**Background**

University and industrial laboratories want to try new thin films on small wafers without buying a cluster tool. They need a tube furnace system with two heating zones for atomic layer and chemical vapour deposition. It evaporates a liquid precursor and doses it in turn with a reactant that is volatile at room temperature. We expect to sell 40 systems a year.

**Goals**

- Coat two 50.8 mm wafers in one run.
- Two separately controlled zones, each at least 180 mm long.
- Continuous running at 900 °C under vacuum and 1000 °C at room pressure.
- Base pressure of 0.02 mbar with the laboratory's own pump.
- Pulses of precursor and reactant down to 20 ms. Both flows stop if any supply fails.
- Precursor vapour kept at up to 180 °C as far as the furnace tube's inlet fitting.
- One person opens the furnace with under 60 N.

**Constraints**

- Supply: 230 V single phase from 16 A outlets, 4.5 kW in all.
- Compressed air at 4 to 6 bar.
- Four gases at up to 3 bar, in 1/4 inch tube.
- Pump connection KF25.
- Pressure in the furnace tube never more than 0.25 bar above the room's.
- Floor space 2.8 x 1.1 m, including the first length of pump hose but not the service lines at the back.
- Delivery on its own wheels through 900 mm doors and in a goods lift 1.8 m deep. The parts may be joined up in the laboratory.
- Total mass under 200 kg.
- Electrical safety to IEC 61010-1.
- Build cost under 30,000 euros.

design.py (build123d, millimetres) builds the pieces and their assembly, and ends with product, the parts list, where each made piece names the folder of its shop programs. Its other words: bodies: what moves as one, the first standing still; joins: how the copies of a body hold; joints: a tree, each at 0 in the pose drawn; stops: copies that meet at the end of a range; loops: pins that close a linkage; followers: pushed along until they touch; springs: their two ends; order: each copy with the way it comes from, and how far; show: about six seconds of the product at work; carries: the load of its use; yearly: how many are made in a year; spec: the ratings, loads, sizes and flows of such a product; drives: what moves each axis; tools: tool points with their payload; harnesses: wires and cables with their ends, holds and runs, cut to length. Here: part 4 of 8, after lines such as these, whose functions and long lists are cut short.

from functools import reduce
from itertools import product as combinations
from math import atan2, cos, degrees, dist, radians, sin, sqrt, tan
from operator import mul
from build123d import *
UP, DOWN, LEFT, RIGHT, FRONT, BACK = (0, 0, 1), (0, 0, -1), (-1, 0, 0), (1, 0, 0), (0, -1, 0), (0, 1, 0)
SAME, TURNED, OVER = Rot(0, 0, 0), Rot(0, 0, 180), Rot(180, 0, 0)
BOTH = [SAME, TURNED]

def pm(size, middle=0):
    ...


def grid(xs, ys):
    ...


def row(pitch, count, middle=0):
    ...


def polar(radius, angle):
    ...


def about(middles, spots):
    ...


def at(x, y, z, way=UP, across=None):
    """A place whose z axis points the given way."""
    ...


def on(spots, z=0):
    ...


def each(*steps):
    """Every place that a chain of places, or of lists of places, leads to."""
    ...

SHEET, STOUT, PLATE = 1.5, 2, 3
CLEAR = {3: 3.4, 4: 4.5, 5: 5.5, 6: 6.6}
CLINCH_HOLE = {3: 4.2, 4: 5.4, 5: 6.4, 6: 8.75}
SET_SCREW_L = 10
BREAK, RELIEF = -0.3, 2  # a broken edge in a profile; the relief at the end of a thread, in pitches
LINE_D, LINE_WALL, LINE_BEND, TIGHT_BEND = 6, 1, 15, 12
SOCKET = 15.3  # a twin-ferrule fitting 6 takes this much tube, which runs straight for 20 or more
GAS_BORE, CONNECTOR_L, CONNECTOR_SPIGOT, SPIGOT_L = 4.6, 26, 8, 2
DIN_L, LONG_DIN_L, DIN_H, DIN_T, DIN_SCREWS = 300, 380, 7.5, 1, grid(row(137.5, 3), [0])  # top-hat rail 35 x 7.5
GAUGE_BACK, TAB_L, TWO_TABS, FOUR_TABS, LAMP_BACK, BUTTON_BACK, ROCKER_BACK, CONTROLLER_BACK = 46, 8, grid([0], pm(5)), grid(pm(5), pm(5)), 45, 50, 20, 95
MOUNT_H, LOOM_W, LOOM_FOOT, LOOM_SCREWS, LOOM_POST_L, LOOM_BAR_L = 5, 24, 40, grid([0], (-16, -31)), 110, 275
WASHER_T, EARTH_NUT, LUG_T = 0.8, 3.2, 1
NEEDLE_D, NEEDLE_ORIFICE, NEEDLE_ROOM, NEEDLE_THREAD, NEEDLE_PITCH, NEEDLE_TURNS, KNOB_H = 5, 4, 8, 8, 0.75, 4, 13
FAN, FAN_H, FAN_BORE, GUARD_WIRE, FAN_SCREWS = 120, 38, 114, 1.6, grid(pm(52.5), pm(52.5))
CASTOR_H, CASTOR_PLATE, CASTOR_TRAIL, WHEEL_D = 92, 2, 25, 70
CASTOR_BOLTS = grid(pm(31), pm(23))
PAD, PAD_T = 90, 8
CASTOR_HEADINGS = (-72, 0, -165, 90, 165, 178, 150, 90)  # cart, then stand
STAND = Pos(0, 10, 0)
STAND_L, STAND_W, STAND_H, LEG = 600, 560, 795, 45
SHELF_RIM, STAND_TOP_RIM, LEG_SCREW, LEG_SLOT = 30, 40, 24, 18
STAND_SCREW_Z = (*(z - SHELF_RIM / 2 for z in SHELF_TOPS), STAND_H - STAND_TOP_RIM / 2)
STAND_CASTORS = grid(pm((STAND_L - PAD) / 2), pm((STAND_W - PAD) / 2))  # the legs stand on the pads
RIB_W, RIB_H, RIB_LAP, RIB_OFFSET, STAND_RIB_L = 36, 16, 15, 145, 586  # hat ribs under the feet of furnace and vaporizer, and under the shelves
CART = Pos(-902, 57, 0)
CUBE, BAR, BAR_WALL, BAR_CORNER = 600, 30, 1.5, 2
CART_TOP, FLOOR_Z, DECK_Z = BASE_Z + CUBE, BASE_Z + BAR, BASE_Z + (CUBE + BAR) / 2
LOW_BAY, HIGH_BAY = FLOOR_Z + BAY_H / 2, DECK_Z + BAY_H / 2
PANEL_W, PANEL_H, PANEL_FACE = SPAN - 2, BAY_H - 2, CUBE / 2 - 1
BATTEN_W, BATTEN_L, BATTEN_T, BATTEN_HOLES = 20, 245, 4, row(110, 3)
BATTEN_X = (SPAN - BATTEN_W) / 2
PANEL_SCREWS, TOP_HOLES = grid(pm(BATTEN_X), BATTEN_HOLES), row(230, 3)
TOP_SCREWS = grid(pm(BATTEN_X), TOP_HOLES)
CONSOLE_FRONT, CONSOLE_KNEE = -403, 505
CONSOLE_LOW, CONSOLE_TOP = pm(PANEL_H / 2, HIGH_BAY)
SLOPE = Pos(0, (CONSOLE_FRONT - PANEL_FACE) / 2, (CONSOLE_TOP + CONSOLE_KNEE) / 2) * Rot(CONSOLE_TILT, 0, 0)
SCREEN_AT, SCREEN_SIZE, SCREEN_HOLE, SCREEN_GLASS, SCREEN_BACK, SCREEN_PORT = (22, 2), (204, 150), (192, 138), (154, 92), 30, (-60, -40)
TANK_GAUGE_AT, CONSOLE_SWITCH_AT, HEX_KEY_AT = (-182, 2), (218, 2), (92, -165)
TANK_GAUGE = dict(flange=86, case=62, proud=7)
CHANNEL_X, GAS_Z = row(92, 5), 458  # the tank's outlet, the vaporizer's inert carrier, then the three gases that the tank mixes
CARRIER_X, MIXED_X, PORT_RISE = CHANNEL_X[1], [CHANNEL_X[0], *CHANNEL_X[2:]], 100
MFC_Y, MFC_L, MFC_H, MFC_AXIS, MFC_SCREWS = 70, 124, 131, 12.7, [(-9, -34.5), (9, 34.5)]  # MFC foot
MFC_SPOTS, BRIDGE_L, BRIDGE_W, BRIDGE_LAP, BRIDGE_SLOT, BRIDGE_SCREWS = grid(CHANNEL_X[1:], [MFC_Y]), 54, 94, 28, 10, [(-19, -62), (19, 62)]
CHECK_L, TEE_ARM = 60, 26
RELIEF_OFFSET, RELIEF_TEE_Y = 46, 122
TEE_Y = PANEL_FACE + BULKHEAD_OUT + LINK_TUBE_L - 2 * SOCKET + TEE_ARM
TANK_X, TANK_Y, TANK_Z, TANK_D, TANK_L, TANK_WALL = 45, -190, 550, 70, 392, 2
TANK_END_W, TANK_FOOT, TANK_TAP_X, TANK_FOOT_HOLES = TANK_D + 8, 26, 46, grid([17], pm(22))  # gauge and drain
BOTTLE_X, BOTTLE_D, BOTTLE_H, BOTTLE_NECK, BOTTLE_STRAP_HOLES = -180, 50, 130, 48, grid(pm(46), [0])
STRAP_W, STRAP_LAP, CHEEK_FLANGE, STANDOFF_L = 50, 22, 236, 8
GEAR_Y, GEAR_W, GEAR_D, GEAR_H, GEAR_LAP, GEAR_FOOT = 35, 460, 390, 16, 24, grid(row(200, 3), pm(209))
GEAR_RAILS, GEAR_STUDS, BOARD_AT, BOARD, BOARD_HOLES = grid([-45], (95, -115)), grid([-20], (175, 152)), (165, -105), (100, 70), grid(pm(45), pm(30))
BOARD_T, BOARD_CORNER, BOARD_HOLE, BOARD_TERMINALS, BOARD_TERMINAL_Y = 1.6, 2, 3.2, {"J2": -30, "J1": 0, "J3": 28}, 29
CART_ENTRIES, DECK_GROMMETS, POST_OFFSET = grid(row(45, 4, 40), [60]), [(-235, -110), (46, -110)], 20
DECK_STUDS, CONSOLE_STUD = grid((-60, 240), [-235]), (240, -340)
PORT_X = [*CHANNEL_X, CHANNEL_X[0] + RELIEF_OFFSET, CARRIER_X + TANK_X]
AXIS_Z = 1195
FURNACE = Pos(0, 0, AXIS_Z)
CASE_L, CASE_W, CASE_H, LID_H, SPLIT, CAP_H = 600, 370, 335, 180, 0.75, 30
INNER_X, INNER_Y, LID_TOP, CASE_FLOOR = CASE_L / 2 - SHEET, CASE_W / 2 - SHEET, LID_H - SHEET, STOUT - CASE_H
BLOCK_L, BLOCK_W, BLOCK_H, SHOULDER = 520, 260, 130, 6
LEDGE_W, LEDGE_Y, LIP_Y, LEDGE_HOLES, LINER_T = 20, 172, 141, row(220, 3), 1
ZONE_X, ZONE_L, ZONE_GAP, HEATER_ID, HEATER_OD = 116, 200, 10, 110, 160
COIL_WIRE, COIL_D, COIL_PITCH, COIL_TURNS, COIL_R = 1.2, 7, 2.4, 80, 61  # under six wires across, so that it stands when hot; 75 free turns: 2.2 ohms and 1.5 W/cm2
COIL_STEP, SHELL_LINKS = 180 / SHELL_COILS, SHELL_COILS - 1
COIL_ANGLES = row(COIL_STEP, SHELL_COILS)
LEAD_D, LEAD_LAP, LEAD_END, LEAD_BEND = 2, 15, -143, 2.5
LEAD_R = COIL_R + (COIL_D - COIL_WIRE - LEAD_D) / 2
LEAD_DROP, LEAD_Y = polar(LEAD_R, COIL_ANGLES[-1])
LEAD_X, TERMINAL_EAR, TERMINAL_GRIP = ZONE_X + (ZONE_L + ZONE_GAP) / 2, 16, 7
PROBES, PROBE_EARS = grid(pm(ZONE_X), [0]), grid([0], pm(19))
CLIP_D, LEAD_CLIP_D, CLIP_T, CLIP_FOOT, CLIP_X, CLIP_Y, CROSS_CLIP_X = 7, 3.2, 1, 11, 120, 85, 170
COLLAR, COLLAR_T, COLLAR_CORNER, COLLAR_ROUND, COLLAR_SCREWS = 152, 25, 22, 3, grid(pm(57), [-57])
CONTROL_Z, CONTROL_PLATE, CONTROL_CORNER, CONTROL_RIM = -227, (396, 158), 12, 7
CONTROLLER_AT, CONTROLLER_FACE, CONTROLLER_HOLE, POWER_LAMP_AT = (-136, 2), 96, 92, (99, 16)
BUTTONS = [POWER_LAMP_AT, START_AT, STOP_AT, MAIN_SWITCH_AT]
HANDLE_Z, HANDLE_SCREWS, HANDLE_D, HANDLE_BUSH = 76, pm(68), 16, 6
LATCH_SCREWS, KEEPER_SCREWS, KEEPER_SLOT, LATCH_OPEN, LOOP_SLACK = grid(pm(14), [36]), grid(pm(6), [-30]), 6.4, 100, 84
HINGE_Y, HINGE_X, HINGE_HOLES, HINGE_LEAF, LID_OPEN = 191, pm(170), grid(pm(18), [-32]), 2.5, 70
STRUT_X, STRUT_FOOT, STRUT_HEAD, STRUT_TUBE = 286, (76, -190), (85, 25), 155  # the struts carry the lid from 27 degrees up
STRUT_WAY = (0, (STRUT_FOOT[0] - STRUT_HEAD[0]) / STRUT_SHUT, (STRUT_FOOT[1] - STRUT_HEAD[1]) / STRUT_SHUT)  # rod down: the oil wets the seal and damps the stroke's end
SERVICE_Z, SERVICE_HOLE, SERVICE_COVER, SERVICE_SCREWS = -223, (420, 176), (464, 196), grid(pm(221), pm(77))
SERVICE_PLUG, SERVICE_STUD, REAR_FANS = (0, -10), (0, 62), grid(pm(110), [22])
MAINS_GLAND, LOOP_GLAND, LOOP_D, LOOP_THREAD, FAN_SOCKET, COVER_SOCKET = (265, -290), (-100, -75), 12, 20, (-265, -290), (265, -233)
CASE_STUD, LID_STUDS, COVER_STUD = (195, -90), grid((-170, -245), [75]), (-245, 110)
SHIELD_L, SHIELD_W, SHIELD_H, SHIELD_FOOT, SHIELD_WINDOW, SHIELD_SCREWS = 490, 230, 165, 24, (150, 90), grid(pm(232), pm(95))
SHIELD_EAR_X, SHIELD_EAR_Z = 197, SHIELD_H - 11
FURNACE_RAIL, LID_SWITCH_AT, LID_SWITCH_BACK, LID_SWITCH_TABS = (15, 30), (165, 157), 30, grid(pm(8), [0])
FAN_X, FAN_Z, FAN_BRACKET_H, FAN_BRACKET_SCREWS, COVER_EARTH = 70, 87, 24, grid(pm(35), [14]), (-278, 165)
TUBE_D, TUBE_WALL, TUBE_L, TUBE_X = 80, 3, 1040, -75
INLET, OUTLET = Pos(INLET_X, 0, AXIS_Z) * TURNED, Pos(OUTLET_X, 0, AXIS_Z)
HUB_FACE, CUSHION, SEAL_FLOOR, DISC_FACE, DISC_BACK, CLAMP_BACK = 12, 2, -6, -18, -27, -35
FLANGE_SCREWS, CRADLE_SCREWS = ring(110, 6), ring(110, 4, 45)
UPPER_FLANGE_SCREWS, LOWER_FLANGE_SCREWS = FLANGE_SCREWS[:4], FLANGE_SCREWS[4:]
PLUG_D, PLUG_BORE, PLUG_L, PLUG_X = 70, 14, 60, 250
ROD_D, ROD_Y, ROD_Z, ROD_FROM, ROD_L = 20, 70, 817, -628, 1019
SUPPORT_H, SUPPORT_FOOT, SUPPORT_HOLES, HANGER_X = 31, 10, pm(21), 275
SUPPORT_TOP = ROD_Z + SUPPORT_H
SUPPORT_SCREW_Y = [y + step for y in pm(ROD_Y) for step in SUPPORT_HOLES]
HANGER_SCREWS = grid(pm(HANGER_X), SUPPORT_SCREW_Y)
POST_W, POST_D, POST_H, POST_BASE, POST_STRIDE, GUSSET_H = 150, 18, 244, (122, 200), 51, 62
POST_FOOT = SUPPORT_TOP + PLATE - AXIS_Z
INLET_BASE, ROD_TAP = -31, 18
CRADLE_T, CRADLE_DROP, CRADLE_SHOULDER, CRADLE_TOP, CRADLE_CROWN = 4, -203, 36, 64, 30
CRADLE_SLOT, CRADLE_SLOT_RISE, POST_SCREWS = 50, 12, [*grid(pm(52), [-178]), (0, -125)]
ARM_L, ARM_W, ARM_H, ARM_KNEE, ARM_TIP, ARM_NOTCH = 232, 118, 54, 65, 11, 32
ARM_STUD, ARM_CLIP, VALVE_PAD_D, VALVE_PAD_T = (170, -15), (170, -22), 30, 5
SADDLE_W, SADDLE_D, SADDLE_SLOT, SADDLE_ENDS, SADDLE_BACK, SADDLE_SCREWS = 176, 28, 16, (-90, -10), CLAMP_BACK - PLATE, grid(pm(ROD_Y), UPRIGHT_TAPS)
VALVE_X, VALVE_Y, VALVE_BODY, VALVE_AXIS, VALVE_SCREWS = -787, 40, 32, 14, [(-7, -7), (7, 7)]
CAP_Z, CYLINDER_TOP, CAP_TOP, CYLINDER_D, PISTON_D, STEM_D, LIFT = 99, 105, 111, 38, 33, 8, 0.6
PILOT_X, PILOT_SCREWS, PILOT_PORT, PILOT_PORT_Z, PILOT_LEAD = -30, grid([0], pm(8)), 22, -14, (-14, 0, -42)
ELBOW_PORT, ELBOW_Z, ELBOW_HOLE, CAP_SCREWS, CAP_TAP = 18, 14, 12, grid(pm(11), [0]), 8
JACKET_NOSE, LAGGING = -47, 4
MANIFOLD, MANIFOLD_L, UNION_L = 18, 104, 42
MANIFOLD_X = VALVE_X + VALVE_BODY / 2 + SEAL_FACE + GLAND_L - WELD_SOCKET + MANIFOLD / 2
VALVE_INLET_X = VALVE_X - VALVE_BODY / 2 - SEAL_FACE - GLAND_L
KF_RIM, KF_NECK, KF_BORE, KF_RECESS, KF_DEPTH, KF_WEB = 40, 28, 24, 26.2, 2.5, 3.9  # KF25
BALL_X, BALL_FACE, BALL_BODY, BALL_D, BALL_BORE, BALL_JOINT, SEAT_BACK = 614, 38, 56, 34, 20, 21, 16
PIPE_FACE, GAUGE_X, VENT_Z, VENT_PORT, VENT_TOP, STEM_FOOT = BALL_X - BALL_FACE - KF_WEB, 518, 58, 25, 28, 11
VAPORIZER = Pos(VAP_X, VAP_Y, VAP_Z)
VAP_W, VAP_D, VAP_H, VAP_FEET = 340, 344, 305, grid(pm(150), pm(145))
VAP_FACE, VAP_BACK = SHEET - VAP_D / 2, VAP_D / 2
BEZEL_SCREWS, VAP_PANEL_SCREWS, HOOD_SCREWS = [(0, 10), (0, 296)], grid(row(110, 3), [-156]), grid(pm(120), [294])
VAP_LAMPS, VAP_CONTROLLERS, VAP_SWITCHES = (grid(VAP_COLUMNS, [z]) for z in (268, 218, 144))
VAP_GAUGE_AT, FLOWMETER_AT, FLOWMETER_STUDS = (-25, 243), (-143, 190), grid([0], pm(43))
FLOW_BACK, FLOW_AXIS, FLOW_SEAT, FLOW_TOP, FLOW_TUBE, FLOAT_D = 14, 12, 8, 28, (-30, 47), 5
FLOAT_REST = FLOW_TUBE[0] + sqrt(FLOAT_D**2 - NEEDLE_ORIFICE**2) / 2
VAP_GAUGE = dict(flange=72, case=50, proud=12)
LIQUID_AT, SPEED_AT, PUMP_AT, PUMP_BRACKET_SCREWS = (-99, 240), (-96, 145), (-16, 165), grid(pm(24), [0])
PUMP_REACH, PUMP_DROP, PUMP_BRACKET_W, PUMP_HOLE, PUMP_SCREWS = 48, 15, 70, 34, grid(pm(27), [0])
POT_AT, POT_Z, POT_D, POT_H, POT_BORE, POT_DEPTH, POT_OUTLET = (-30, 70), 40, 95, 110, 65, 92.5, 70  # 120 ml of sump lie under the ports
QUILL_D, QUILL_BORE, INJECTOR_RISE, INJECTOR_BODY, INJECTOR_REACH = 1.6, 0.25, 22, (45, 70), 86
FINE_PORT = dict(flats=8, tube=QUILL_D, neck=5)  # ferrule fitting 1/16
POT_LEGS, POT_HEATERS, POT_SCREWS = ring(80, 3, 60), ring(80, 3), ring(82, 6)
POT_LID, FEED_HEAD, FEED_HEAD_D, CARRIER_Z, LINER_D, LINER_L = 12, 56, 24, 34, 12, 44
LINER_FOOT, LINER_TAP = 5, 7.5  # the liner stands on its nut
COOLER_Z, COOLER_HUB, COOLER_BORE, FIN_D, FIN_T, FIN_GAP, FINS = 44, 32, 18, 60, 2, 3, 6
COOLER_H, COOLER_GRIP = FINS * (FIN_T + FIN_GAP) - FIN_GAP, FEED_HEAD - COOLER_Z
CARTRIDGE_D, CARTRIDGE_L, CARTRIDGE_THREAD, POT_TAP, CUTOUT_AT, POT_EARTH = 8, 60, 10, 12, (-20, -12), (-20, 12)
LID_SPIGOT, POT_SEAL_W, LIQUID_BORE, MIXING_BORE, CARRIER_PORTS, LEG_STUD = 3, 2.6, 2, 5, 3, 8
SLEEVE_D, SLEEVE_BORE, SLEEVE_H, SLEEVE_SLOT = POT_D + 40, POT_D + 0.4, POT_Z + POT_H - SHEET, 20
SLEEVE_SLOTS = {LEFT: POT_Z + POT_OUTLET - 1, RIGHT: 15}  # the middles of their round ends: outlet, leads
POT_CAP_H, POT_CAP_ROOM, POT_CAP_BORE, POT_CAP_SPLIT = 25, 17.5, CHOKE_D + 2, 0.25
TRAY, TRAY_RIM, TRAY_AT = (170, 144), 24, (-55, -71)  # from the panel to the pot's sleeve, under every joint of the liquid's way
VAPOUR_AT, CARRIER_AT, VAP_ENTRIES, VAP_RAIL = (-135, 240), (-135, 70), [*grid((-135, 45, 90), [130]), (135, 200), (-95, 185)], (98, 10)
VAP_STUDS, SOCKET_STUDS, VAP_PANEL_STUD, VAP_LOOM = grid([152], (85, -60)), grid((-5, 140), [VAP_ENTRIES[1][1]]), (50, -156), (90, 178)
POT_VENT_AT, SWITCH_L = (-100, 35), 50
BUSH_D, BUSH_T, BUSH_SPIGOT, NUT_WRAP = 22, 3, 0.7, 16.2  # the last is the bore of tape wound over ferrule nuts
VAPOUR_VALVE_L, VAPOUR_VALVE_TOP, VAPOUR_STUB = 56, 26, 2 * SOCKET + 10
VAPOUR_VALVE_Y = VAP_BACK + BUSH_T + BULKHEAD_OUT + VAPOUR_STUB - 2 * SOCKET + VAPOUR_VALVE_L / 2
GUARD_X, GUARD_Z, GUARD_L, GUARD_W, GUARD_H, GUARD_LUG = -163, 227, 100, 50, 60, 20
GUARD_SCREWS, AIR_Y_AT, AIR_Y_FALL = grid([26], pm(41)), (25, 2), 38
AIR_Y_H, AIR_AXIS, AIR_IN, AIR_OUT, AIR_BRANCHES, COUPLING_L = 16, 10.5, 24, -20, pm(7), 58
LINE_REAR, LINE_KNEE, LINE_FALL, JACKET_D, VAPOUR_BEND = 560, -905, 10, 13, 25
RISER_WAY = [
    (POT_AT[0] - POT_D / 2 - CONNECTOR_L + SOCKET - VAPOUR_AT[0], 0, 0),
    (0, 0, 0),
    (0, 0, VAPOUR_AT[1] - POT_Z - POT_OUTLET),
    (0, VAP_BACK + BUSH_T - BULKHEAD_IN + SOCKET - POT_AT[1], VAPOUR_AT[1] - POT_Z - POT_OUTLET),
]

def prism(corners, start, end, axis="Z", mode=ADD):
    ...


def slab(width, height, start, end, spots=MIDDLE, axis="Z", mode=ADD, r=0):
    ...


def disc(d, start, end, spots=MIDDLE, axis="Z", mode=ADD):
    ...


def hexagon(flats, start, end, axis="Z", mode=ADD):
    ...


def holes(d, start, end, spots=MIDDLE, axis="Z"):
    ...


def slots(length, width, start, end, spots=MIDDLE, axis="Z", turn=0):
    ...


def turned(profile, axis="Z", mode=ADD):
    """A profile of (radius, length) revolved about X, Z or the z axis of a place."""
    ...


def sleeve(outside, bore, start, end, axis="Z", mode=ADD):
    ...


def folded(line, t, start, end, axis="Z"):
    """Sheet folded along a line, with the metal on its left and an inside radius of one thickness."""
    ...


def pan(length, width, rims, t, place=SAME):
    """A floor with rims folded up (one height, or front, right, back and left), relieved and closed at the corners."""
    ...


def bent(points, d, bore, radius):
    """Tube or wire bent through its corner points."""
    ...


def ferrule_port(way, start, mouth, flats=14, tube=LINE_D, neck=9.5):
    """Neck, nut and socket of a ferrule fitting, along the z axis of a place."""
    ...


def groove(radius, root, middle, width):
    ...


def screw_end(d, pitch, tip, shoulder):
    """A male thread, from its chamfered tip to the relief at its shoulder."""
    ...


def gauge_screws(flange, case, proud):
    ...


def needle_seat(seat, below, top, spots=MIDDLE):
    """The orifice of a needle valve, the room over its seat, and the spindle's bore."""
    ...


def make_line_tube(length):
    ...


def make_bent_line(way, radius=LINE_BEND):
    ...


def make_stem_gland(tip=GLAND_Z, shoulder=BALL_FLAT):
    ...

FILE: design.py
def make_feed_cooler():
    """Pressed on the feed head, so that the liquid doesn't boil before it meets the carrier gas."""
    radius = FIN_D / 2
    gaps = [corner for z in row(FIN_T + FIN_GAP, FINS - 1, COOLER_H / 2) for corner in groove(radius, COOLER_HUB / 2, z, FIN_GAP)]
    with BuildPart() as cooler:
        turned([
            (FEED_HEAD_D / 2, 0, -0.5), (radius, 0, BREAK), *gaps, (radius, COOLER_H, BREAK),
            (COOLER_BORE / 2, COOLER_H), (COOLER_BORE / 2, COOLER_GRIP), (FEED_HEAD_D / 2, COOLER_GRIP),
        ])
    return cooler.part


def make_feed_liner():
    radius, nozzle = LINER_D / 2 + 0.03, CARRIER_Z + CARRIER_PORTS
    with BuildPart() as liner:
        turned([(MIXING_BORE / 2, LINER_FOOT), (radius, LINER_FOOT), *groove(radius, 4.5, CARRIER_Z, 5), (radius, LINER_L, -0.5), (LIQUID_BORE / 2, LINER_L), (LIQUID_BORE / 2, nozzle), (MIXING_BORE / 2, nozzle)])
        holes(CARRIER_PORTS, *pm(LINER_D), [(0, CARRIER_Z)], "X")
    return liner.part


def make_liner_nut():
    """It keeps the liner up when heat has slackened its fit."""
    return make_stem_gland(-LINER_FOOT, LID_SPIGOT)


def make_pot_leg():
    top = POT_Z - SHEET
    with BuildPart() as leg:
        turned([(2, 0), (5, 0, BREAK), (5, top, BREAK), *screw_end(5, 0.8, top + LEG_STUD, top)[::-1], (0, top + LEG_STUD), (0, POT_TAP), (2, POT_TAP)])
    return leg.part


def make_cartridge_heater():
    with BuildPart() as heater:
        turned([(0, 0), (5, 0), (5, 7), (3.98, 7), (3.98, 60), (0, 60)])
        hexagon(12, -5, 0)
    return heater.part


def make_pot_probe():
    with BuildPart() as probe:
        disc(6, 0, 8)
        hexagon(10, -5, 0)
        disc(4, -14, -5)
    return probe.part


def make_thermal_cutout():
    with BuildPart() as cutout:
        disc(4, 0, 6)
        hexagon(16, -3, 0)
        turned([(0, -3), (7.5, -3), (7.5, -13, 1), (0, -13)])
    return cutout.part


def make_pot_sleeve():
    with BuildPart() as jacket:
        sleeve(SLEEVE_D, SLEEVE_BORE, 0, SLEEVE_H)
        for way, height in SLEEVE_SLOTS.items():
            slots(2 * height + SLEEVE_SLOT, SLEEVE_SLOT, 0, POT_D, axis=at(0, 0, 0, way), turn=90)
    return jacket.part


def make_pot_cap():
    """One of two halves that close round the feed head's neck, over the lid and its screws."""
    with BuildPart() as cap:
        sleeve(SLEEVE_D, POT_CAP_BORE, 0, POT_CAP_H)
        holes(SLEEVE_BORE, 0, POT_CAP_ROOM)
        split(bisect_by=Plane.XZ.offset(POT_CAP_SPLIT), keep=Keep.TOP)
    return cap.part


def make_drip_tray():  # its corners are welded tight
    """Its front leans out at 45 degrees, over the panel's foot."""
    x, front, t = TRAY[0] / 2, -TRAY[1] / 2, LINER_T
    with BuildPart() as tray:
        pan(*TRAY, (0, TRAY_RIM, TRAY_RIM, TRAY_RIM), t)
        folded([(front - TRAY_RIM, TRAY_RIM), (front, 0), (front + 3 * t, 0)], t, *pm(x - 2 * t), "X")
        folded([(front - TRAY_RIM, TRAY_RIM), (front - 2 * t, 2 * t)], t, *pm(x - t - 0.15), "X")
        for side in pm(1):
            prism([(front + 2 * t, 2 * t), (front - 2 * t, 2 * t), (front - TRAY_RIM, TRAY_RIM), (front + 2 * t, TRAY_RIM)], side * (x - t), side * x, "X")
    return tray.part


def make_injection_valve():
    """Its sprung poppet holds the liquid back against the pot's vacuum until the pump drives it on. A welded capillary of 7 microlitres leads to the carrier gas."""
    nose, tip = at(0, 0, INJECTOR_RISE, FRONT), CARRIER_Z + 2 - FEED_HEAD - CONNECTOR_L
    with BuildPart() as valve:
        bent([(0, 0, -SOCKET), (0, 0, INJECTOR_RISE), (0, -INJECTOR_BODY[0], INJECTOR_RISE)], LINE_D, QUILL_BORE, TIGHT_BEND)
        sleeve(QUILL_D, QUILL_BORE, tip, -SOCKET)
        hexagon(14, *INJECTOR_BODY, nose)
        ferrule_port(nose, INJECTOR_BODY[1], INJECTOR_REACH, **FINE_PORT)
    return valve.part


def make_vapour_riser():
    return make_bent_line(RISER_WAY)


def make_riser_jacket():  # wound over the nuts at both ends too
    with BuildPart() as jacket:
        bent(RISER_WAY, JACKET_D, LINE_D, LINE_BEND)
        for nut, length in ((at(*RISER_WAY[0], LEFT), 5), (at(*RISER_WAY[-1], FRONT), 15)):
            sleeve(NUT_WRAP + 2 * LAGGING, JACKET_D - 1, SOCKET - length, SOCKET + LAGGING, nut)
            holes(NUT_WRAP, -1, SOCKET, axis=nut)
    return jacket.part


def make_vapour_stub():
    return make_line_tube(VAPOUR_STUB)


def make_vapour_valve():
    with BuildPart() as valve:
        slab(24, 19, -10, 12, r=2)
        hexagon(14, 12, VAPOUR_VALVE_TOP)
        for side in pm(1):  # the inlet runs down under the seat, the outlet comes from over it
            port = at(0, 0, 0, (side, 0, 0))
            ferrule_port(port, 12, VAPOUR_VALVE_L / 2)
            holes(GAS_BORE, 8.5, VAPOUR_VALVE_L / 2, axis=port)
            holes(NEEDLE_ORIFICE - 0.5, 0, 11, axis=Pos(side * 10, 0, 0) * Rot(0, 30 - side * 90, 0))
        needle_seat(0, -8, VAPOUR_VALVE_TOP)
    return valve.part


def make_outlet_guard():
    half = GUARD_H / 2
    with BuildPart() as guard:
        folded([(GUARD_W, half), (0, half), (0, -half), (GUARD_W, -half)], SHEET, 2 * SHEET, GUARD_L, "Y")
        folded([(0, half + GUARD_LUG), (0, half - SHEET), (10, half - SHEET)], SHEET, 8, GUARD_W - 6, "X")
        folded([(10, SHEET - half), (0, SHEET - half), (0, -half - GUARD_LUG)], SHEET, 8, GUARD_W - 6, "X")
        holes(CLEAR[4], 0, SHEET, GUARD_SCREWS, "Y")
        holes(CLINCH_HOLE[3], 0, SHEET, [AIR_Y_AT], "X")
    return guard.part


def make_air_y_piece():
    with BuildPart() as piece:
        slab(16, 25, 5, AIR_Y_H, r=3)
        disc(8, 0, 5)
        disc(10.6, AIR_OUT, -6, grid(AIR_BRANCHES, [AIR_AXIS]), "X")
        disc(15, 6, AIR_IN, [(0, AIR_AXIS)], "X")
        holes(6, AIR_OUT, -8, grid(AIR_BRANCHES, [AIR_AXIS]), "X")
        holes(9.73, 14, AIR_IN, [(0, AIR_AXIS)], "X")  # G1/8
        holes(3, -8, 14, grid(pm(5), [AIR_AXIS]), "X")
        holes(CLEAR[3], 0, AIR_Y_H)
    return piece.part


def make_air_coupling():
    with BuildPart() as coupling:
        turned([(2.5, -8), (4.865, -8), (4.865, 0), (7, 0), (7, 16), (10, 16, 1), (10, 38, 1), (8, 38), (8, COUPLING_L), (2.5, COUPLING_L)])
        hexagon(17, 42, 52)
        holes(5, 42, 52)
    return coupling.part


# ---------------------------------------------------------------- Places

QUARTERS = [Rot(0, 0, 90 * k) for k in range(4)]  # front, right, back, left
CASTORS = each(CART, on(grid(pm((CUBE - PAD) / 2), pm((CUBE - PAD) / 2)))) + each(STAND, on(STAND_CASTORS))
FORKS = [place * Rot(0, 0, heading) for place, heading in zip(CASTORS, CASTOR_HEADINGS)]
WHEELS = each(FORKS, at(CASTOR_TRAIL, 0, WHEEL_D / 2, BACK))
LEGS = each(STAND, BOTH, [Pos(-STAND_L / 2, -STAND_W / 2, 0), Pos(STAND_L / 2, -STAND_W / 2, 0) * QUARTERS[1]])
LEG_FACES = [at(LEG_SCREW, 0, 0, FRONT), at(0, LEG_SCREW, 0, LEFT)]
RIBS = each(on(grid([0], pm(RIB_OFFSET)), -SHEET), OVER)

LOW_PANELS, HIGH_PANELS = (each(CART, QUARTERS, at(0, -PANEL_FACE, z, FRONT)) for z in (LOW_BAY, HIGH_BAY))
PLAIN_PANELS = [LOW_PANELS[0], *LOW_PANELS[1::2], *HIGH_PANELS[1::2]]
TOP_PANEL = CART * Pos(0, 0, CART_TOP) * QUARTERS[1]
BATTENS = on(grid(pm(BATTEN_X), [0]), -SHEET)
RAIL_SIDE = (BAR - CUBE) / 2
DESK = CART * SLOPE
SCREEN, TANK_DIAL = each(DESK, on([SCREEN_AT, TANK_GAUGE_AT]))
GAS_VALVES = [CART * at(x, CONSOLE_FRONT, GAS_Z, FRONT) for x in CHANNEL_X]
GAS_LINES = [CART * at(x, 0, GAS_Z, BACK) for x in CHANNEL_X]
MFCS, BRIDGES = (each(CART, on(MFC_SPOTS, z)) for z in (GAS_Z - MFC_AXIS, DECK_Z))
TANK = CART * Pos(TANK_X, TANK_Y, TANK_Z)
TANK_ENDS = each(TANK, BOTH, Pos(TANK_L / 2, 0, 0))
TANK_PORTS = each(TANK, [*(at(x, 0, -TANK_D / 2, DOWN) for x in [*MIXED_X, TANK_TAP_X]), at(TANK_TAP_X, 0, TANK_D / 2)])
TEE = CART * Pos(CHANNEL_X[0], TEE_Y, GAS_Z + PORT_RISE)
RELIEF_TEE, RELIEF_LINE = CART * Pos(CHANNEL_X[0], RELIEF_TEE_Y, GAS_Z), GAS_LINES[0] * Pos(RELIEF_OFFSET, 0, 0)
GAS_OUTLET, *GAS_INLETS, RELIEF_VENT, CARRIER_OUTLET = (CART * at(x, PANEL_FACE, GAS_Z + PORT_RISE, BACK) for x in PORT_X)

STRAP = LOW_PANELS[2] * Pos(-BOTTLE_X, 0, 0)
BOTTLE = CART * Pos(BOTTLE_X, PANEL_FACE + BOTTLE_D / 2, LOW_BAY)
GEAR = CART * Pos(0, GEAR_Y, FLOOR_Z)
GEAR_FACE = GEAR * Pos(0, 0, GEAR_H)
STANDOFFS = each(GEAR_FACE, on(about([BOARD_AT], BOARD_HOLES), -STOUT))
DRIVER = GEAR_FACE * Pos(*BOARD_AT, STANDOFF_L - STOUT)
LOOM_POSTS = each(CART, on(DECK_GROMMETS, DECK_Z), Pos(0, -POST_OFFSET, 0))

HALVES = [FURNACE, FURNACE * OVER]  # case, lid
CASE_FRONT = FURNACE * at(0, -CASE_W / 2, 0, FRONT)
CASE_BACK = FURNACE * at(0, CASE_W / 2, 0, FRONT)
CASE_ENDS = each(BOTH, at(CASE_L / 2, 0, 0, RIGHT))
UNDERSIDE = FURNACE * Pos(0, 0, -CASE_H)
CASE_DECK = FURNACE * Pos(0, 0, CASE_FLOOR)
CONTROLS = CASE_FRONT * Pos(0, CONTROL_Z, PLATE)
CONTROLLER, POWER_LAMP, START, STOP, MAIN_SWITCH = each(CONTROLS, on([CONTROLLER_AT, *BUTTONS]))
SERVICE = FURNACE * at(0, CASE_W / 2, SERVICE_Z, BACK)
FAN_BRACKET = FURNACE * Pos(-CASE_L / 2, 0, FAN_Z)
FANS = [FAN_BRACKET * Pos(-FAN_X, 0, 0), *each(SERVICE, on(REAR_FANS), OVER)]
HINGES = each(FURNACE, on(grid(HINGE_X, [HINGE_Y])))
STRUT_FEET, STRUT_HEADS = ([FURNACE * at(x, *eye, STRUT_WAY) for x in pm(STRUT_X)] for eye in (STRUT_FOOT, STRUT_HEAD))
STRUT_PINS = [FURNACE * at(side * INNER_X, *eye, (-side, 0, 0), DOWN) for eye in (STRUT_FOOT, STRUT_HEAD) for side in pm(1)]
STRIPS = each(HALVES, BOTH, Pos(0, 0, -SHOULDER))
LID_SWITCH = STRIPS[1] * Pos(*LID_SWITCH_AT, LINER_T)
ZONES = each(HALVES, BOTH, Pos(ZONE_X, 0, 0))
COILS = [Rot(angle, 0, 0) * at(-COIL_PITCH * COIL_TURNS / 2, 0, -COIL_R, RIGHT) for angle in COIL_ANGLES]
LINKS = each([Rot(angle, 0, 0) * BOTH[k % 2] for k, angle in enumerate(row(COIL_STEP, SHELL_LINKS), 1)], Pos(LEAD_X - ZONE_X, 0, -polar(LEAD_R, COIL_STEP / 2)[0]))
SHELL_BACKS = each(ZONES, at(0, 0, -BLOCK_H - LINER_T, DOWN))
TERMINALS = each(SHELL_BACKS, on(grid([LEAD_X - ZONE_X], pm(LEAD_Y))))
TERMINAL_GRIPS = each(TERMINALS, at(0, LEAD_D / 2 + SET_SCREW_L, TERMINAL_GRIP, BACK))
WIRE_CLIPS = [  # on each half: the leads of the two zones, then the thermocouples' cables, which leave the lower half at its front
    half * at(x, side * CLIP_Y, -BLOCK_H - LINER_T, DOWN, across)
    for half, rear in zip(HALVES, (1, -1)) for x, side, across in ((CLIP_X, rear, (-rear, 0, 0)), (-CLIP_X, rear, (-rear, 0, 0)), (0, -1, BACK))
]
LEAD_CLIPS = each(SHELL_BACKS, Pos(CROSS_CLIP_X - ZONE_X, 0, 0), QUARTERS[3])  # for the lead that crosses each zone

FLANGES = each([INLET, OUTLET], at(0, 0, 0, RIGHT))
PLUGS = each(FURNACE, BOTH, at(PLUG_X, 0, (PLUG_D - TUBE_D) / 2 + TUBE_WALL, RIGHT))
POST, POST_SOLE = (INLET * Pos(x, 0, POST_FOOT) for x in (DISC_FACE, INLET_BASE))
GUSSETS = [at(0, y, 0, FRONT) for y in pm((POST_W + STOUT) / 2)]
SUPPORTS = on(grid(pm(HANGER_X), pm(ROD_Y)) + grid(pm(POST_STRIDE, POST_SOLE.position.X), pm(ROD_Y)), ROD_Z)
ARM = INLET * Pos(DISC_FACE + CRADLE_T, 0, -VALVE_AXIS - VALVE_PAD_T)
JACKET_CLIP = ARM * at(ARM_CLIP[0], -ARM_W / 2, ARM_CLIP[1], FRONT)
VALVES = on(grid([VALVE_X], (VALVE_Y, -VALVE_Y)), AXIS_Z - VALVE_AXIS)  # precursor, reactant
VALVE_TOPS = [valve * Pos(0, 0, CAP_TOP) * turn for valve, turn in zip(VALVES, BOTH)]
MALE_ENDS = [*each(VALVES, BOTH, at(VALVE_BODY / 2, 0, VALVE_AXIS, RIGHT)), FLANGES[0] * Pos(0, 0, HUB_FACE)]
PURGE_PORTS = each(Pos(MANIFOLD_X, 0, AXIS_Z), BOTH, at(0, -MANIFOLD_L / 2, 0, FRONT))
REACTANT_UNION = at(VALVE_INLET_X + SOCKET - UNION_L / 2, -VALVE_Y, AXIS_Z, LEFT)
BALL = Pos(BALL_X, 0, AXIS_Z)
BALL_AXIS = BALL * at(0, 0, 0, RIGHT)
KF_JOINTS = [BALL_AXIS * Pos(0, 0, z) for z in pm(BALL_FACE + KF_WEB / 2)]
VENT = at(GAUGE_X, 0, AXIS_Z + VENT_Z, FRONT)
GAUGE = Pos(GAUGE_X, 0, AXIS_Z + VENT_Z + VENT_PORT)

VAP_PANEL = VAPORIZER * at(0, VAP_FACE, 0, FRONT)
VAP_REAR = VAPORIZER * at(0, VAP_BACK, 0, FRONT)
VAP_DIAL, FLOWMETER, SPEED = each(VAP_PANEL, on([VAP_GAUGE_AT, FLOWMETER_AT, SPEED_AT]))
FLOW_KNOB, FLOAT = FLOWMETER * Pos(*FLOWMETER_STUDS[0]), FLOWMETER * at(0, FLOAT_REST, FLOW_AXIS, BACK)
ROCKERS = [DESK * Pos(*CONSOLE_SWITCH_AT), *each(VAP_PANEL, on(VAP_SWITCHES))]
PUMP_BRACKET = VAPORIZER * Pos(PUMP_AT[0], VAP_FACE + SHEET, PUMP_AT[1])
PUMP = PUMP_BRACKET * Pos(0, PUMP_REACH, -PUMP_DROP)
POT = VAPORIZER * Pos(*POT_AT, POT_Z)
POT_PORTS = each(POT, [at(-POT_D / 2, 0, POT_OUTLET, LEFT), at(0, 0, POT_H + FEED_HEAD), at(0, -FEED_HEAD_D / 2, POT_H + CARRIER_Z, FRONT)])  # vapour, liquid, carrier
INJECTOR = POT_PORTS[1] * Pos(0, 0, CONNECTOR_L)
RISER = VAPORIZER * Pos(VAPOUR_AT[0], POT_AT[1], POT_Z + POT_OUTLET)
GUARD = VAPORIZER * Pos(GUARD_X, VAP_BACK, GUARD_Z)
VAPOUR_VALVE = VAPORIZER * at(VAPOUR_AT[0], VAPOUR_VALVE_Y, VAPOUR_AT[1], RIGHT)
AIR_Y = GUARD * at(0, *AIR_Y_AT, LEFT) * Rot(0, 0, AIR_Y_FALL)
VAPOUR_HOLE, CARRIER_INLET, POT_VENT = each(VAP_REAR, on([VAPOUR_AT, CARRIER_AT, POT_VENT_AT]), OVER)
VAPOUR_OUTLET, LIQUID_INLET = VAPOUR_HOLE * Pos(0, 0, BUSH_T), VAP_PANEL * Pos(*LIQUID_AT)
CABLE_GLAND, *LOOP_GLANDS = each(CASE_BACK, on([MAINS_GLAND, LOOP_GLAND, (LOOP_GLAND[0], -LOOP_GLAND[1])]), OVER)
CART_PORTS, VAP_PORTS = each(LOW_PANELS[2], on(CART_ENTRIES)), each(VAP_REAR, on(VAP_ENTRIES), OVER)
CORD_GLANDS = [CART_PORTS[3], VAP_PORTS[0]]
SOCKETS = {
    "Signal": [*CART_PORTS[:2], *VAP_PORTS[3:], CART_PORTS[2]],  # vacuum gauge, pilots, the line's probe, both ends of the dosing cable
    "Power": [CASE_BACK * Pos(*FAN_SOCKET) * OVER, *VAP_PORTS[1:3], CASE_BACK * Pos(*COVER_SOCKET) * OVER],  # collar fan, line jacket, valve jackets, rear fans; 1 L, 3 N, 4 earth
}
COVER_PLUG = SERVICE * Pos(*SERVICE_PLUG, SHEET)
DIN_RAILS = [*each(GEAR_FACE, on(GEAR_RAILS)), VAPORIZER * Pos(*VAP_RAIL, SHEET) * QUARTERS[1], CASE_DECK * Pos(*FURNACE_RAIL)]
LOOM_BAR = VAP_REAR * Pos(*VAP_LOOM, SHEET) * TURNED
GAUGE_STUB = VAP_DIAL * OVER * Pos(0, 0, GAUGE_BACK - SOCKET)
GAUGE_TEE = Pos((GAUGE_STUB * Pos(0, 0, VAPOUR_STUB - SOCKET + TEE_ARM)).position) * Rot(0, -90, 0)
# The carrier passes its check valve first. Relief, gauge and pressure switch branch off behind it, open to the pot, where the gas keeps the vapour from them.
POT_SWITCH = GAUGE_TEE * Pos(0, 0, TEE_ARM)
CHECK_STUB, CARRIER_STUB = FLOWMETER * Pos(*FLOWMETER_STUDS[1], SOCKET - FLOW_BACK) * OVER, POT_PORTS[2] * Pos(0, 0, CONNECTOR_L - SOCKET)
CARRIER_TEE = Pos((CARRIER_STUB * Pos(0, 0, VAPOUR_STUB - SOCKET + TEE_ARM)).position) * TURNED
POT_TEE = CARRIER_TEE * Pos(VAPOUR_STUB + 2 * (TEE_ARM - SOCKET), 0, 0) * QUARTERS[1]
CROSS_STUB, RELIEF_STUB = each([CARRIER_TEE, POT_TEE], at(TEE_ARM - SOCKET, 0, 0, RIGHT))
POT_RELIEF, POT_CHECK = each([RELIEF_STUB, CHECK_STUB], Pos(0, 0, VAPOUR_STUB - SOCKET + CHECK_L / 2))

# Earth studs, one to a wire: the sheet that each is pressed into, its place on that sheet's inner face, and the sheet's thickness
EARTHS = {
    "cart": ("Gear plate-1", GEAR_FACE * Pos(*GEAR_STUDS[0]), STOUT),
    "cart supply": ("Gear plate-1", GEAR_FACE * Pos(*GEAR_STUDS[1]), STOUT),
    "frame": ("Gas deck-1", CART * Pos(*DECK_STUDS[0], DECK_Z), SHEET),
    "deck": ("Gas deck-1", CART * Pos(*DECK_STUDS[1], DECK_Z), SHEET),
    "console": ("Console-1", CART * Pos(*CONSOLE_STUD, CONSOLE_LOW + SHEET), SHEET),
    "vaporizer": ("Vaporizer chassis-1", VAPORIZER * Pos(*VAP_STUDS[0], SHEET), SHEET),
    "pump supply": ("Vaporizer chassis-1", VAPORIZER * Pos(*VAP_STUDS[1], SHEET), SHEET),
    "line": ("Vaporizer chassis-1", VAP_REAR * Pos(*SOCKET_STUDS[0], SHEET), SHEET),
    "valves": ("Vaporizer chassis-1", VAP_REAR * Pos(*SOCKET_STUDS[1], SHEET), SHEET),
    "panel": ("Vaporizer panel-1", VAPORIZER * Pos(*VAP_PANEL_STUD, 2 * SHEET), SHEET),
    "furnace": ("Case floor-1", CASE_DECK * Pos(*CASE_STUD), STOUT),
    "lid": ("Lid back-1", CASE_BACK * Pos(*LID_STUDS[0], SHEET), SHEET),
    "cover": ("Service cover-1", SERVICE * Pos(*SERVICE_STUD) * OVER, SHEET),
    "lid top": ("Lid back-1", CASE_BACK * Pos(*LID_STUDS[1], SHEET), SHEET),
    "top cover": ("Top cover-1", FURNACE * Pos(*COVER_STUD, LID_TOP) * OVER, SHEET),
    "arm": ("Valve arm-1", ARM * Pos(*ARM_STUD, -STOUT) * OVER, STOUT),
}
EARTH_SHEETS, EARTH_FACES, _ = map(list, zip(*EARTHS.values()))

# Toothed washers under their screws bite through the paint, and earth the cart's panels, the vaporizer's hood and the pulse valves
PANEL_BONDS = {
    "plain panels": each(PLAIN_PANELS, Pos(*PANEL_SCREWS[0])),
    "gas panel": [HIGH_PANELS[2] * Pos(*PANEL_SCREWS[0])],
    "power panel": [LOW_PANELS[2] * Pos(*PANEL_SCREWS[0])],
    "cart top": [TOP_PANEL * Pos(*TOP_SCREWS[0])],
    "hood": each(VAP_REAR, on(HOOD_SCREWS), OVER),
    "pulse valves": each(VALVES, on(VALVE_SCREWS, -VALVE_PAD_T - STOUT), OVER),
}


def bonded(spots):
    return on(spots[:1], WASHER_T) + on(spots[1:])


# Tie mounts in rows; the wires run along each one's x
TIE_MOUNTS = {
    "mains rear": each(GEAR_FACE, on(grid((-75, -145), [178]))),
    "mains side": each(GEAR_FACE, on(grid([-218], (95, -30))), QUARTERS[1]),
    "signals": each(GEAR_FACE, on(grid((-70, 55, 105), [-5]))),
    "gauge": each(GEAR_FACE, on([(72, 45)]), QUARTERS[1]),
    "dosing": each(GEAR_FACE, on(grid([38], (130, 60))), QUARTERS[1]),
    "pilots": each(GEAR_FACE, on([(160, 80), (182, 10)]), QUARTERS[1]),
    "deck side": each(CART, on([(-200, -215)], DECK_Z), Rot(0, 0, 110)),
    "deck": each(CART, on(grid(row(140, 3), [-255]), DECK_Z)),
    "pump": each(VAP_PANEL, on(grid((-10, -55), [42]), -SHEET), OVER),
    "speed": [VAP_PANEL * Pos(SPEED_AT[0], 70, -SHEET) * OVER * QUARTERS[1]],
    "riser": each(VAP_REAR, on(grid((-60, 10), [205]), SHEET)),
    "probe": each(VAPORIZER, on([(48, 22)], SHEET), QUARTERS[1]),
    "entry": each(VAP_REAR, on([(-40, 88)], SHEET), Rot(0, 0, -35)),  # it keeps the cord off the pot's sleeve
    "front": each(CASE_DECK, on(grid(row(60, 6, 5), [-58]))),
    "side": each(CASE_DECK, on([(-205, 30)]), QUARTERS[1]),
    "rear": each(CASE_DECK, on(grid((-150, -40), [122]))),
    "cord": each(CASE_DECK, on([(205, 115)]), Rot(0, 0, 55)),
    "corner": each(CASE_DECK, on([(-205, -100)]), QUARTERS[1]),
    "wall": each(CASE_FRONT, on(grid([-205], (-150, -260)), -SHEET), OVER, QUARTERS[1]),
    "fans": each(CASE_DECK, on([(120, 115)])),
    "lintel": each(CASE_BACK, on([(-165, -118)], SHEET)),
    "back": each(CASE_BACK, on(grid((-240, -268), [-170]), SHEET), QUARTERS[1]),
}

# Rail units: width, height, depth, terminals a side, fins; then the rail, the place along it and any turn of each copy
DIN_UNITS = {
    "Terminal row": ((50, 46, 42, 8), [(0, -120), (2, 124), (3, 163)]),
    "Heater row": ((52, 46, 42, 10), [(3, -138)]),
    "Distribution row": ((52, 46, 42, 10), [(0, 35), (2, 72), (2, 19), (3, 36)]),
    "Circuit breaker": ((36, 82, 68, 2), [(0, -75), (2, -26), (3, 82)]),
    "Heater breaker": ((36, 82, 68, 2), [(3, 119)]),
    "Power supply": ((40, 90, 100, 3), [(0, -25), (2, -129, TURNED)]),
    "PLC": ((110, 90, 64, 14), [(1, -30)]),
    "Analogue module": ((90, 90, 64, 16), [(1, 80)]),
    "Contactor": ((45, 76, 84, 5), [(3, -15)]),
    "Limit relay": ((22.5, 90, 100, 4), [(3, -177)]),
    "Solid-state relay": ((30, 90, 110, 2, 8), [(3, -58), (3, -94), (2, -92, TURNED), (2, -60, TURNED)]),
}


def railed(unit):
    return [reduce(mul, turn, DIN_RAILS[rail] * Pos(x, 0, DIN_H)) for rail, x, *turn in DIN_UNITS[unit][1]]


# Every screwed joint: the screw and its places; with a nut, also the nut, the grip, and for clinch nuts the sheets that they sit in.
# The screws of castors, fans, pump, hinges and latch go in with thread locker, as do the valves' pistons and lever.
SCREWED = {
    "cart castors": ("Bolt M6x8", each(CASTORS[:4], on(CASTOR_BOLTS, CASTOR_H - CASTOR_PLATE), OVER)),
    "stand castors": ("Bolt M6x8", each(CASTORS[4:], on(CASTOR_BOLTS, CASTOR_H - CASTOR_PLATE), OVER)),
    "shelves": ("Screw M6x12", each([Pos(0, 0, z) for z in STAND_SCREW_Z[:2]], LEGS, LEG_FACES), "Clinch nut M6", STOUT + SHEET, ["Stand shelf-1", "Stand shelf-2"]),
    "stand top": ("Screw M6x12", each(Pos(0, 0, STAND_SCREW_Z[2]), LEGS, LEG_FACES, Pos(0, 0, SHEET)), "Nut M6", STOUT + SHEET),
    "plain panels": ("Screw M4x8", each(PLAIN_PANELS, bonded(PANEL_SCREWS))),
    "gas panel": ("Screw M4x8", each(HIGH_PANELS[2], bonded(PANEL_SCREWS))),
    "power panel": ("Screw M4x8", each(LOW_PANELS[2], bonded(PANEL_SCREWS))),
    "cart top": ("Screw M4x8", each(TOP_PANEL, bonded(TOP_SCREWS))),
    "console": ("Tapping screw", each(HIGH_PANELS[0], on(PANEL_SCREWS, -SHEET - BATTEN_T), OVER)),
    "tank gauge": ("Screw M3x6", each(TANK_DIAL, on(gauge_screws(**TANK_GAUGE), SHEET)), "Clinch nut M3", 2 * SHEET, ["Console-1"]),
    "flow controllers": ("Screw M4x8", each(MFCS, on(MFC_SCREWS, -SHEET), OVER)),
    "bridge": ("Tapping screw", each(BRIDGES, on(BRIDGE_SCREWS, SHEET))),
    "tank": ("Screw M4x8", each(TANK_ENDS, on(TANK_FOOT_HOLES, DECK_Z - SHEET - TANK_Z), OVER)),
    "bottle strap": ("Screw M4x8", each(STRAP, on(BOTTLE_STRAP_HOLES, SHEET)), "Clinch nut M4", 2 * SHEET, ["Power panel-1"]),
    "gear plate": ("Tapping screw", each(GEAR, on(GEAR_FOOT, STOUT))),
    "cart rails": ("Screw M4x8", each(DIN_RAILS[:2], on(DIN_SCREWS, DIN_T)), "Clinch nut M4", DIN_T + STOUT, ["Gear plate-1"]),
    "driver board": ("Screw M3x6", each(DRIVER, on(BOARD_HOLES, BOARD_T))),
    "loom posts": ("Screw M4x8", each(LOOM_POSTS, on(LOOM_SCREWS, -SHEET), OVER)),
    "furnace rail": ("Screw M4x8", each(DIN_RAILS[3], on(DIN_SCREWS, DIN_T)), "Clinch nut M4", DIN_T + STOUT, ["Case floor-1"]),
    "shield legs": ("Tapping screw", each(UNDERSIDE, on(SHIELD_SCREWS), OVER)),
    "heat shield": ("Screw M4x8", [CASE_DECK * at(-x, SHIELD_W / 2 + LINER_T, SHIELD_EAR_Z, BACK) for x in pm(SHIELD_EAR_X)], "Clinch nut M4", 2 * LINER_T, ["Shield leg-1", "Shield leg-2"]),
    "service cover": ("Screw M4x8", each(SERVICE, on(SERVICE_SCREWS, SHEET)), "Clinch nut M4", 2 * SHEET, ["Case back-1"]),
    "rear fans": ("Screw M4x8", each(FANS[1:], on(FAN_SCREWS, -SHEET), OVER)),
    "fan bracket": ("Screw M4x8", each(FAN_BRACKET, [at(-STOUT, y, z, LEFT) for y, z in FAN_BRACKET_SCREWS]), "Clinch nut M4", STOUT + SHEET, ["Lid wall-1"]),
    "collar fan": ("Screw M4x8", each(FANS[0], on(FAN_SCREWS, -STOUT), OVER)),
    "fan guard": ("Screw M4x8", each(FANS[0], on(FAN_SCREWS, FAN_H + GUARD_WIRE))),
    "case collars": ("Screw M4x30", each(HALVES[0], CASE_ENDS, on(COLLAR_SCREWS, COLLAR_T)), "Clinch nut M4", COLLAR_T + SHEET, ["Case wall-1"]),
    "lid collars": ("Screw M4x30", each(HALVES[1], CASE_ENDS, on(COLLAR_SCREWS, COLLAR_T)), "Clinch nut M4", COLLAR_T + SHEET, ["Lid wall-1"]),
    "case strips": ("Tapping screw", each(STRIPS[:2], on(grid(LEDGE_HOLES, (LIP_Y, LEDGE_Y)), LINER_T))),
    "lid strips": ("Tapping screw", each(STRIPS[2:], on(grid(LEDGE_HOLES, (LIP_Y, LEDGE_Y)), LINER_T))),
    "case terminals": ("Tapping screw", each(TERMINALS[:4], Pos(-TERMINAL_EAR, 0, PLATE)) + each(SHELL_BACKS[:2], on(PROBE_EARS, STOUT))),
    "lid terminals": ("Tapping screw", each(TERMINALS[4:], Pos(-TERMINAL_EAR, 0, PLATE)) + each(SHELL_BACKS[2:], on(PROBE_EARS, STOUT))),
    "case clips": ("Tapping screw", each(WIRE_CLIPS[:3] + LEAD_CLIPS[:2], Pos(0, CLIP_FOOT, 2 * CLIP_T))),
    "lid clips": ("Tapping screw", each(WIRE_CLIPS[3:] + LEAD_CLIPS[2:], Pos(0, CLIP_FOOT, 2 * CLIP_T))),
    "top cover": ("Tapping screw", each(FURNACE, on(grid(LEDGE_HOLES, pm(LEDGE_Y)), LID_H))),
    "cover earth": ("Screw M4x8", [FURNACE * Pos(*COVER_EARTH, LID_H + LUG_T)], "Clinch nut M4", LUG_T + SHEET, ["Top cover-1"]),
    "case hinges": ("Screw M5x10", each(HINGES, [at(x, CASE_W / 2 + HINGE_LEAF - HINGE_Y, z, BACK) for x, z in HINGE_HOLES]), "Clinch nut M5", HINGE_LEAF + SHEET, ["Case back-1"]),
    "lid hinges": ("Screw M5x10", each(HINGES, [at(x, CASE_W / 2 + HINGE_LEAF - HINGE_Y, -z, BACK) for x, z in HINGE_HOLES]), "Clinch nut M5", HINGE_LEAF + SHEET, ["Lid back-1"]),
    "handle": ("Screw M5x16", each(CASE_FRONT, on(grid(HANDLE_SCREWS, [HANDLE_Z]), -SHEET), OVER)),
    "latch": ("Screw M3x6", each(CASE_FRONT, on(LATCH_SCREWS, SHEET)), "Clinch nut M3", 2 * SHEET, ["Lid wall-1"]),
    "keeper": ("Screw M3x6", each(CASE_FRONT, on(KEEPER_SCREWS, SHEET)), "Clinch nut M3", 2 * SHEET, ["Case wall-1"]),
    "hangers": ("Cap screw M6x30", each(on(HANGER_SCREWS, SUPPORT_TOP - SUPPORT_FOOT), OVER), "Clinch nut M6", AXIS_Z + CASE_FLOOR - SUPPORT_TOP + SUPPORT_FOOT, ["Case floor-1"]),
    "post base": ("Cap screw M6x20", each(POST_SOLE, on(grid(pm(POST_STRIDE), SUPPORT_SCREW_Y))), "Nut M6", PLATE + SUPPORT_FOOT),
    "post": ("Screw M5x10", each(FLANGES[0], on(POST_SCREWS, DISC_FACE + CRADLE_T)), "Clinch nut M5", CRADLE_T + PLATE, ["Post-1"]),
    "cradle": ("Screw M5x10", each(FLANGES[0], on(CRADLE_SCREWS, DISC_FACE + CRADLE_T))),
    "flanges": ("Cap screw M5x16", each(FLANGES[0], on(FLANGE_SCREWS, CLAMP_BACK), OVER) + each(FLANGES[1], on(UPPER_FLANGE_SCREWS, CLAMP_BACK), OVER)),
    "outlet flange": ("Cap screw M5x20", each(FLANGES[1], on(LOWER_FLANGE_SCREWS, SADDLE_BACK), OVER)),
    "uprights": ("Cap screw M6x30", each(FLANGES[1], on(grid(pm(ROD_Y), [ROD_Z - AXIS_Z]), SADDLE_BACK))),
    "saddle": ("Screw M5x16", each(FLANGES[1], on(SADDLE_SCREWS, CLAMP_BACK))),
    "pulse valves": ("Screw M4x12", each(PANEL_BONDS["pulse valves"], Pos(0, 0, WASHER_T))),
    "jacket clip": ("Tapping screw", [JACKET_CLIP * Pos(0, CLIP_FOOT, 2 * CLIP_T)]),
    **{f"pilot bracket {k}": ("Screw M3x6", each(top, on(CAP_SCREWS, SHEET))) for k, top in enumerate(VALVE_TOPS, 1)},
    "pilots": ("Screw M3x6", each(VALVE_TOPS, Pos(PILOT_X, 0, 0), on(PILOT_SCREWS, SHEET))),
    "vaporizer feet": ("Screw M4x8", each(VAPORIZER, on(VAP_FEET, -PLATE), OVER), "Clinch nut M4", PLATE + SHEET, ["Vaporizer chassis-1"]),
    "vaporizer rail": ("Screw M4x8", each(DIN_RAILS[2], on(DIN_SCREWS, DIN_T)), "Clinch nut M4", DIN_T + SHEET, ["Vaporizer chassis-1"]),
    "pot legs": ("Screw M4x8", each(POT, on(POT_LEGS, -POT_Z), OVER)),
    "pot earth": ("Screw M4x8", [POT * Pos(*POT_EARTH, -LUG_T) * OVER]),
    "loom bar": ("Screw M4x8", each(LOOM_BAR, on(LOOM_SCREWS, -SHEET), OVER)),
    "pot lid": ("Cap screw M5x20", each(POT, on(POT_SCREWS, POT_H + POT_LID))),
    "vaporizer panel": ("Tapping screw", each(VAPORIZER, on(VAP_PANEL_SCREWS), OVER)),
    "vaporizer gauge": ("Screw M3x6", each(VAP_DIAL, on(gauge_screws(**VAP_GAUGE), SHEET)), "Clinch nut M3", 2 * SHEET, ["Vaporizer panel-1"]),
    "pump bracket": ("Screw M3x6", each(VAP_PANEL, on(about([PUMP_AT], PUMP_BRACKET_SCREWS))), "Clinch nut M3", SHEET + STOUT, ["Pump bracket-1"]),
    "pump": ("Screw M3x6", each(PUMP, on(PUMP_SCREWS, STOUT)), "Clinch nut M3", 2 * STOUT, ["Pump bracket-1"]),
    "hood": ("Screw M4x8", each(PANEL_BONDS["hood"], Pos(0, 0, WASHER_T)), "Clinch nut M4", WASHER_T + 2 * SHEET, ["Vaporizer hood-1"]),
    "bezel foot": ("Screw M3x6", [VAP_PANEL * Pos(*BEZEL_SCREWS[0], SHEET)], "Clinch nut M3", 2 * SHEET, ["Vaporizer panel-1"]),
    "bezel head": ("Screw M3x6", [VAP_PANEL * Pos(*BEZEL_SCREWS[1], SHEET)], "Clinch nut M3", 3 * SHEET, ["Vaporizer hood-1"]),
    "outlet guard": ("Tapping screw", each(GUARD, [at(x, SHEET, z, BACK) for x, z in GUARD_SCREWS])),
    "air y piece": ("Cap screw M3x20", [AIR_Y * Pos(0, 0, AIR_Y_H)], "Clinch nut M3", AIR_Y_H + SHEET, ["Outlet guard-1"]),
}


def screw_places(screw):
    return [place for kind, places, *_ in SCREWED.values() if kind == screw for place in places]


def nut_places(nut):
    return [place * Pos(0, 0, -rest[1]) * OVER for _, places, *rest in SCREWED.values() if rest[:1] == [nut] for place in places]


def copies(piece, *steps):
    return [place * piece for place in each(*steps)]
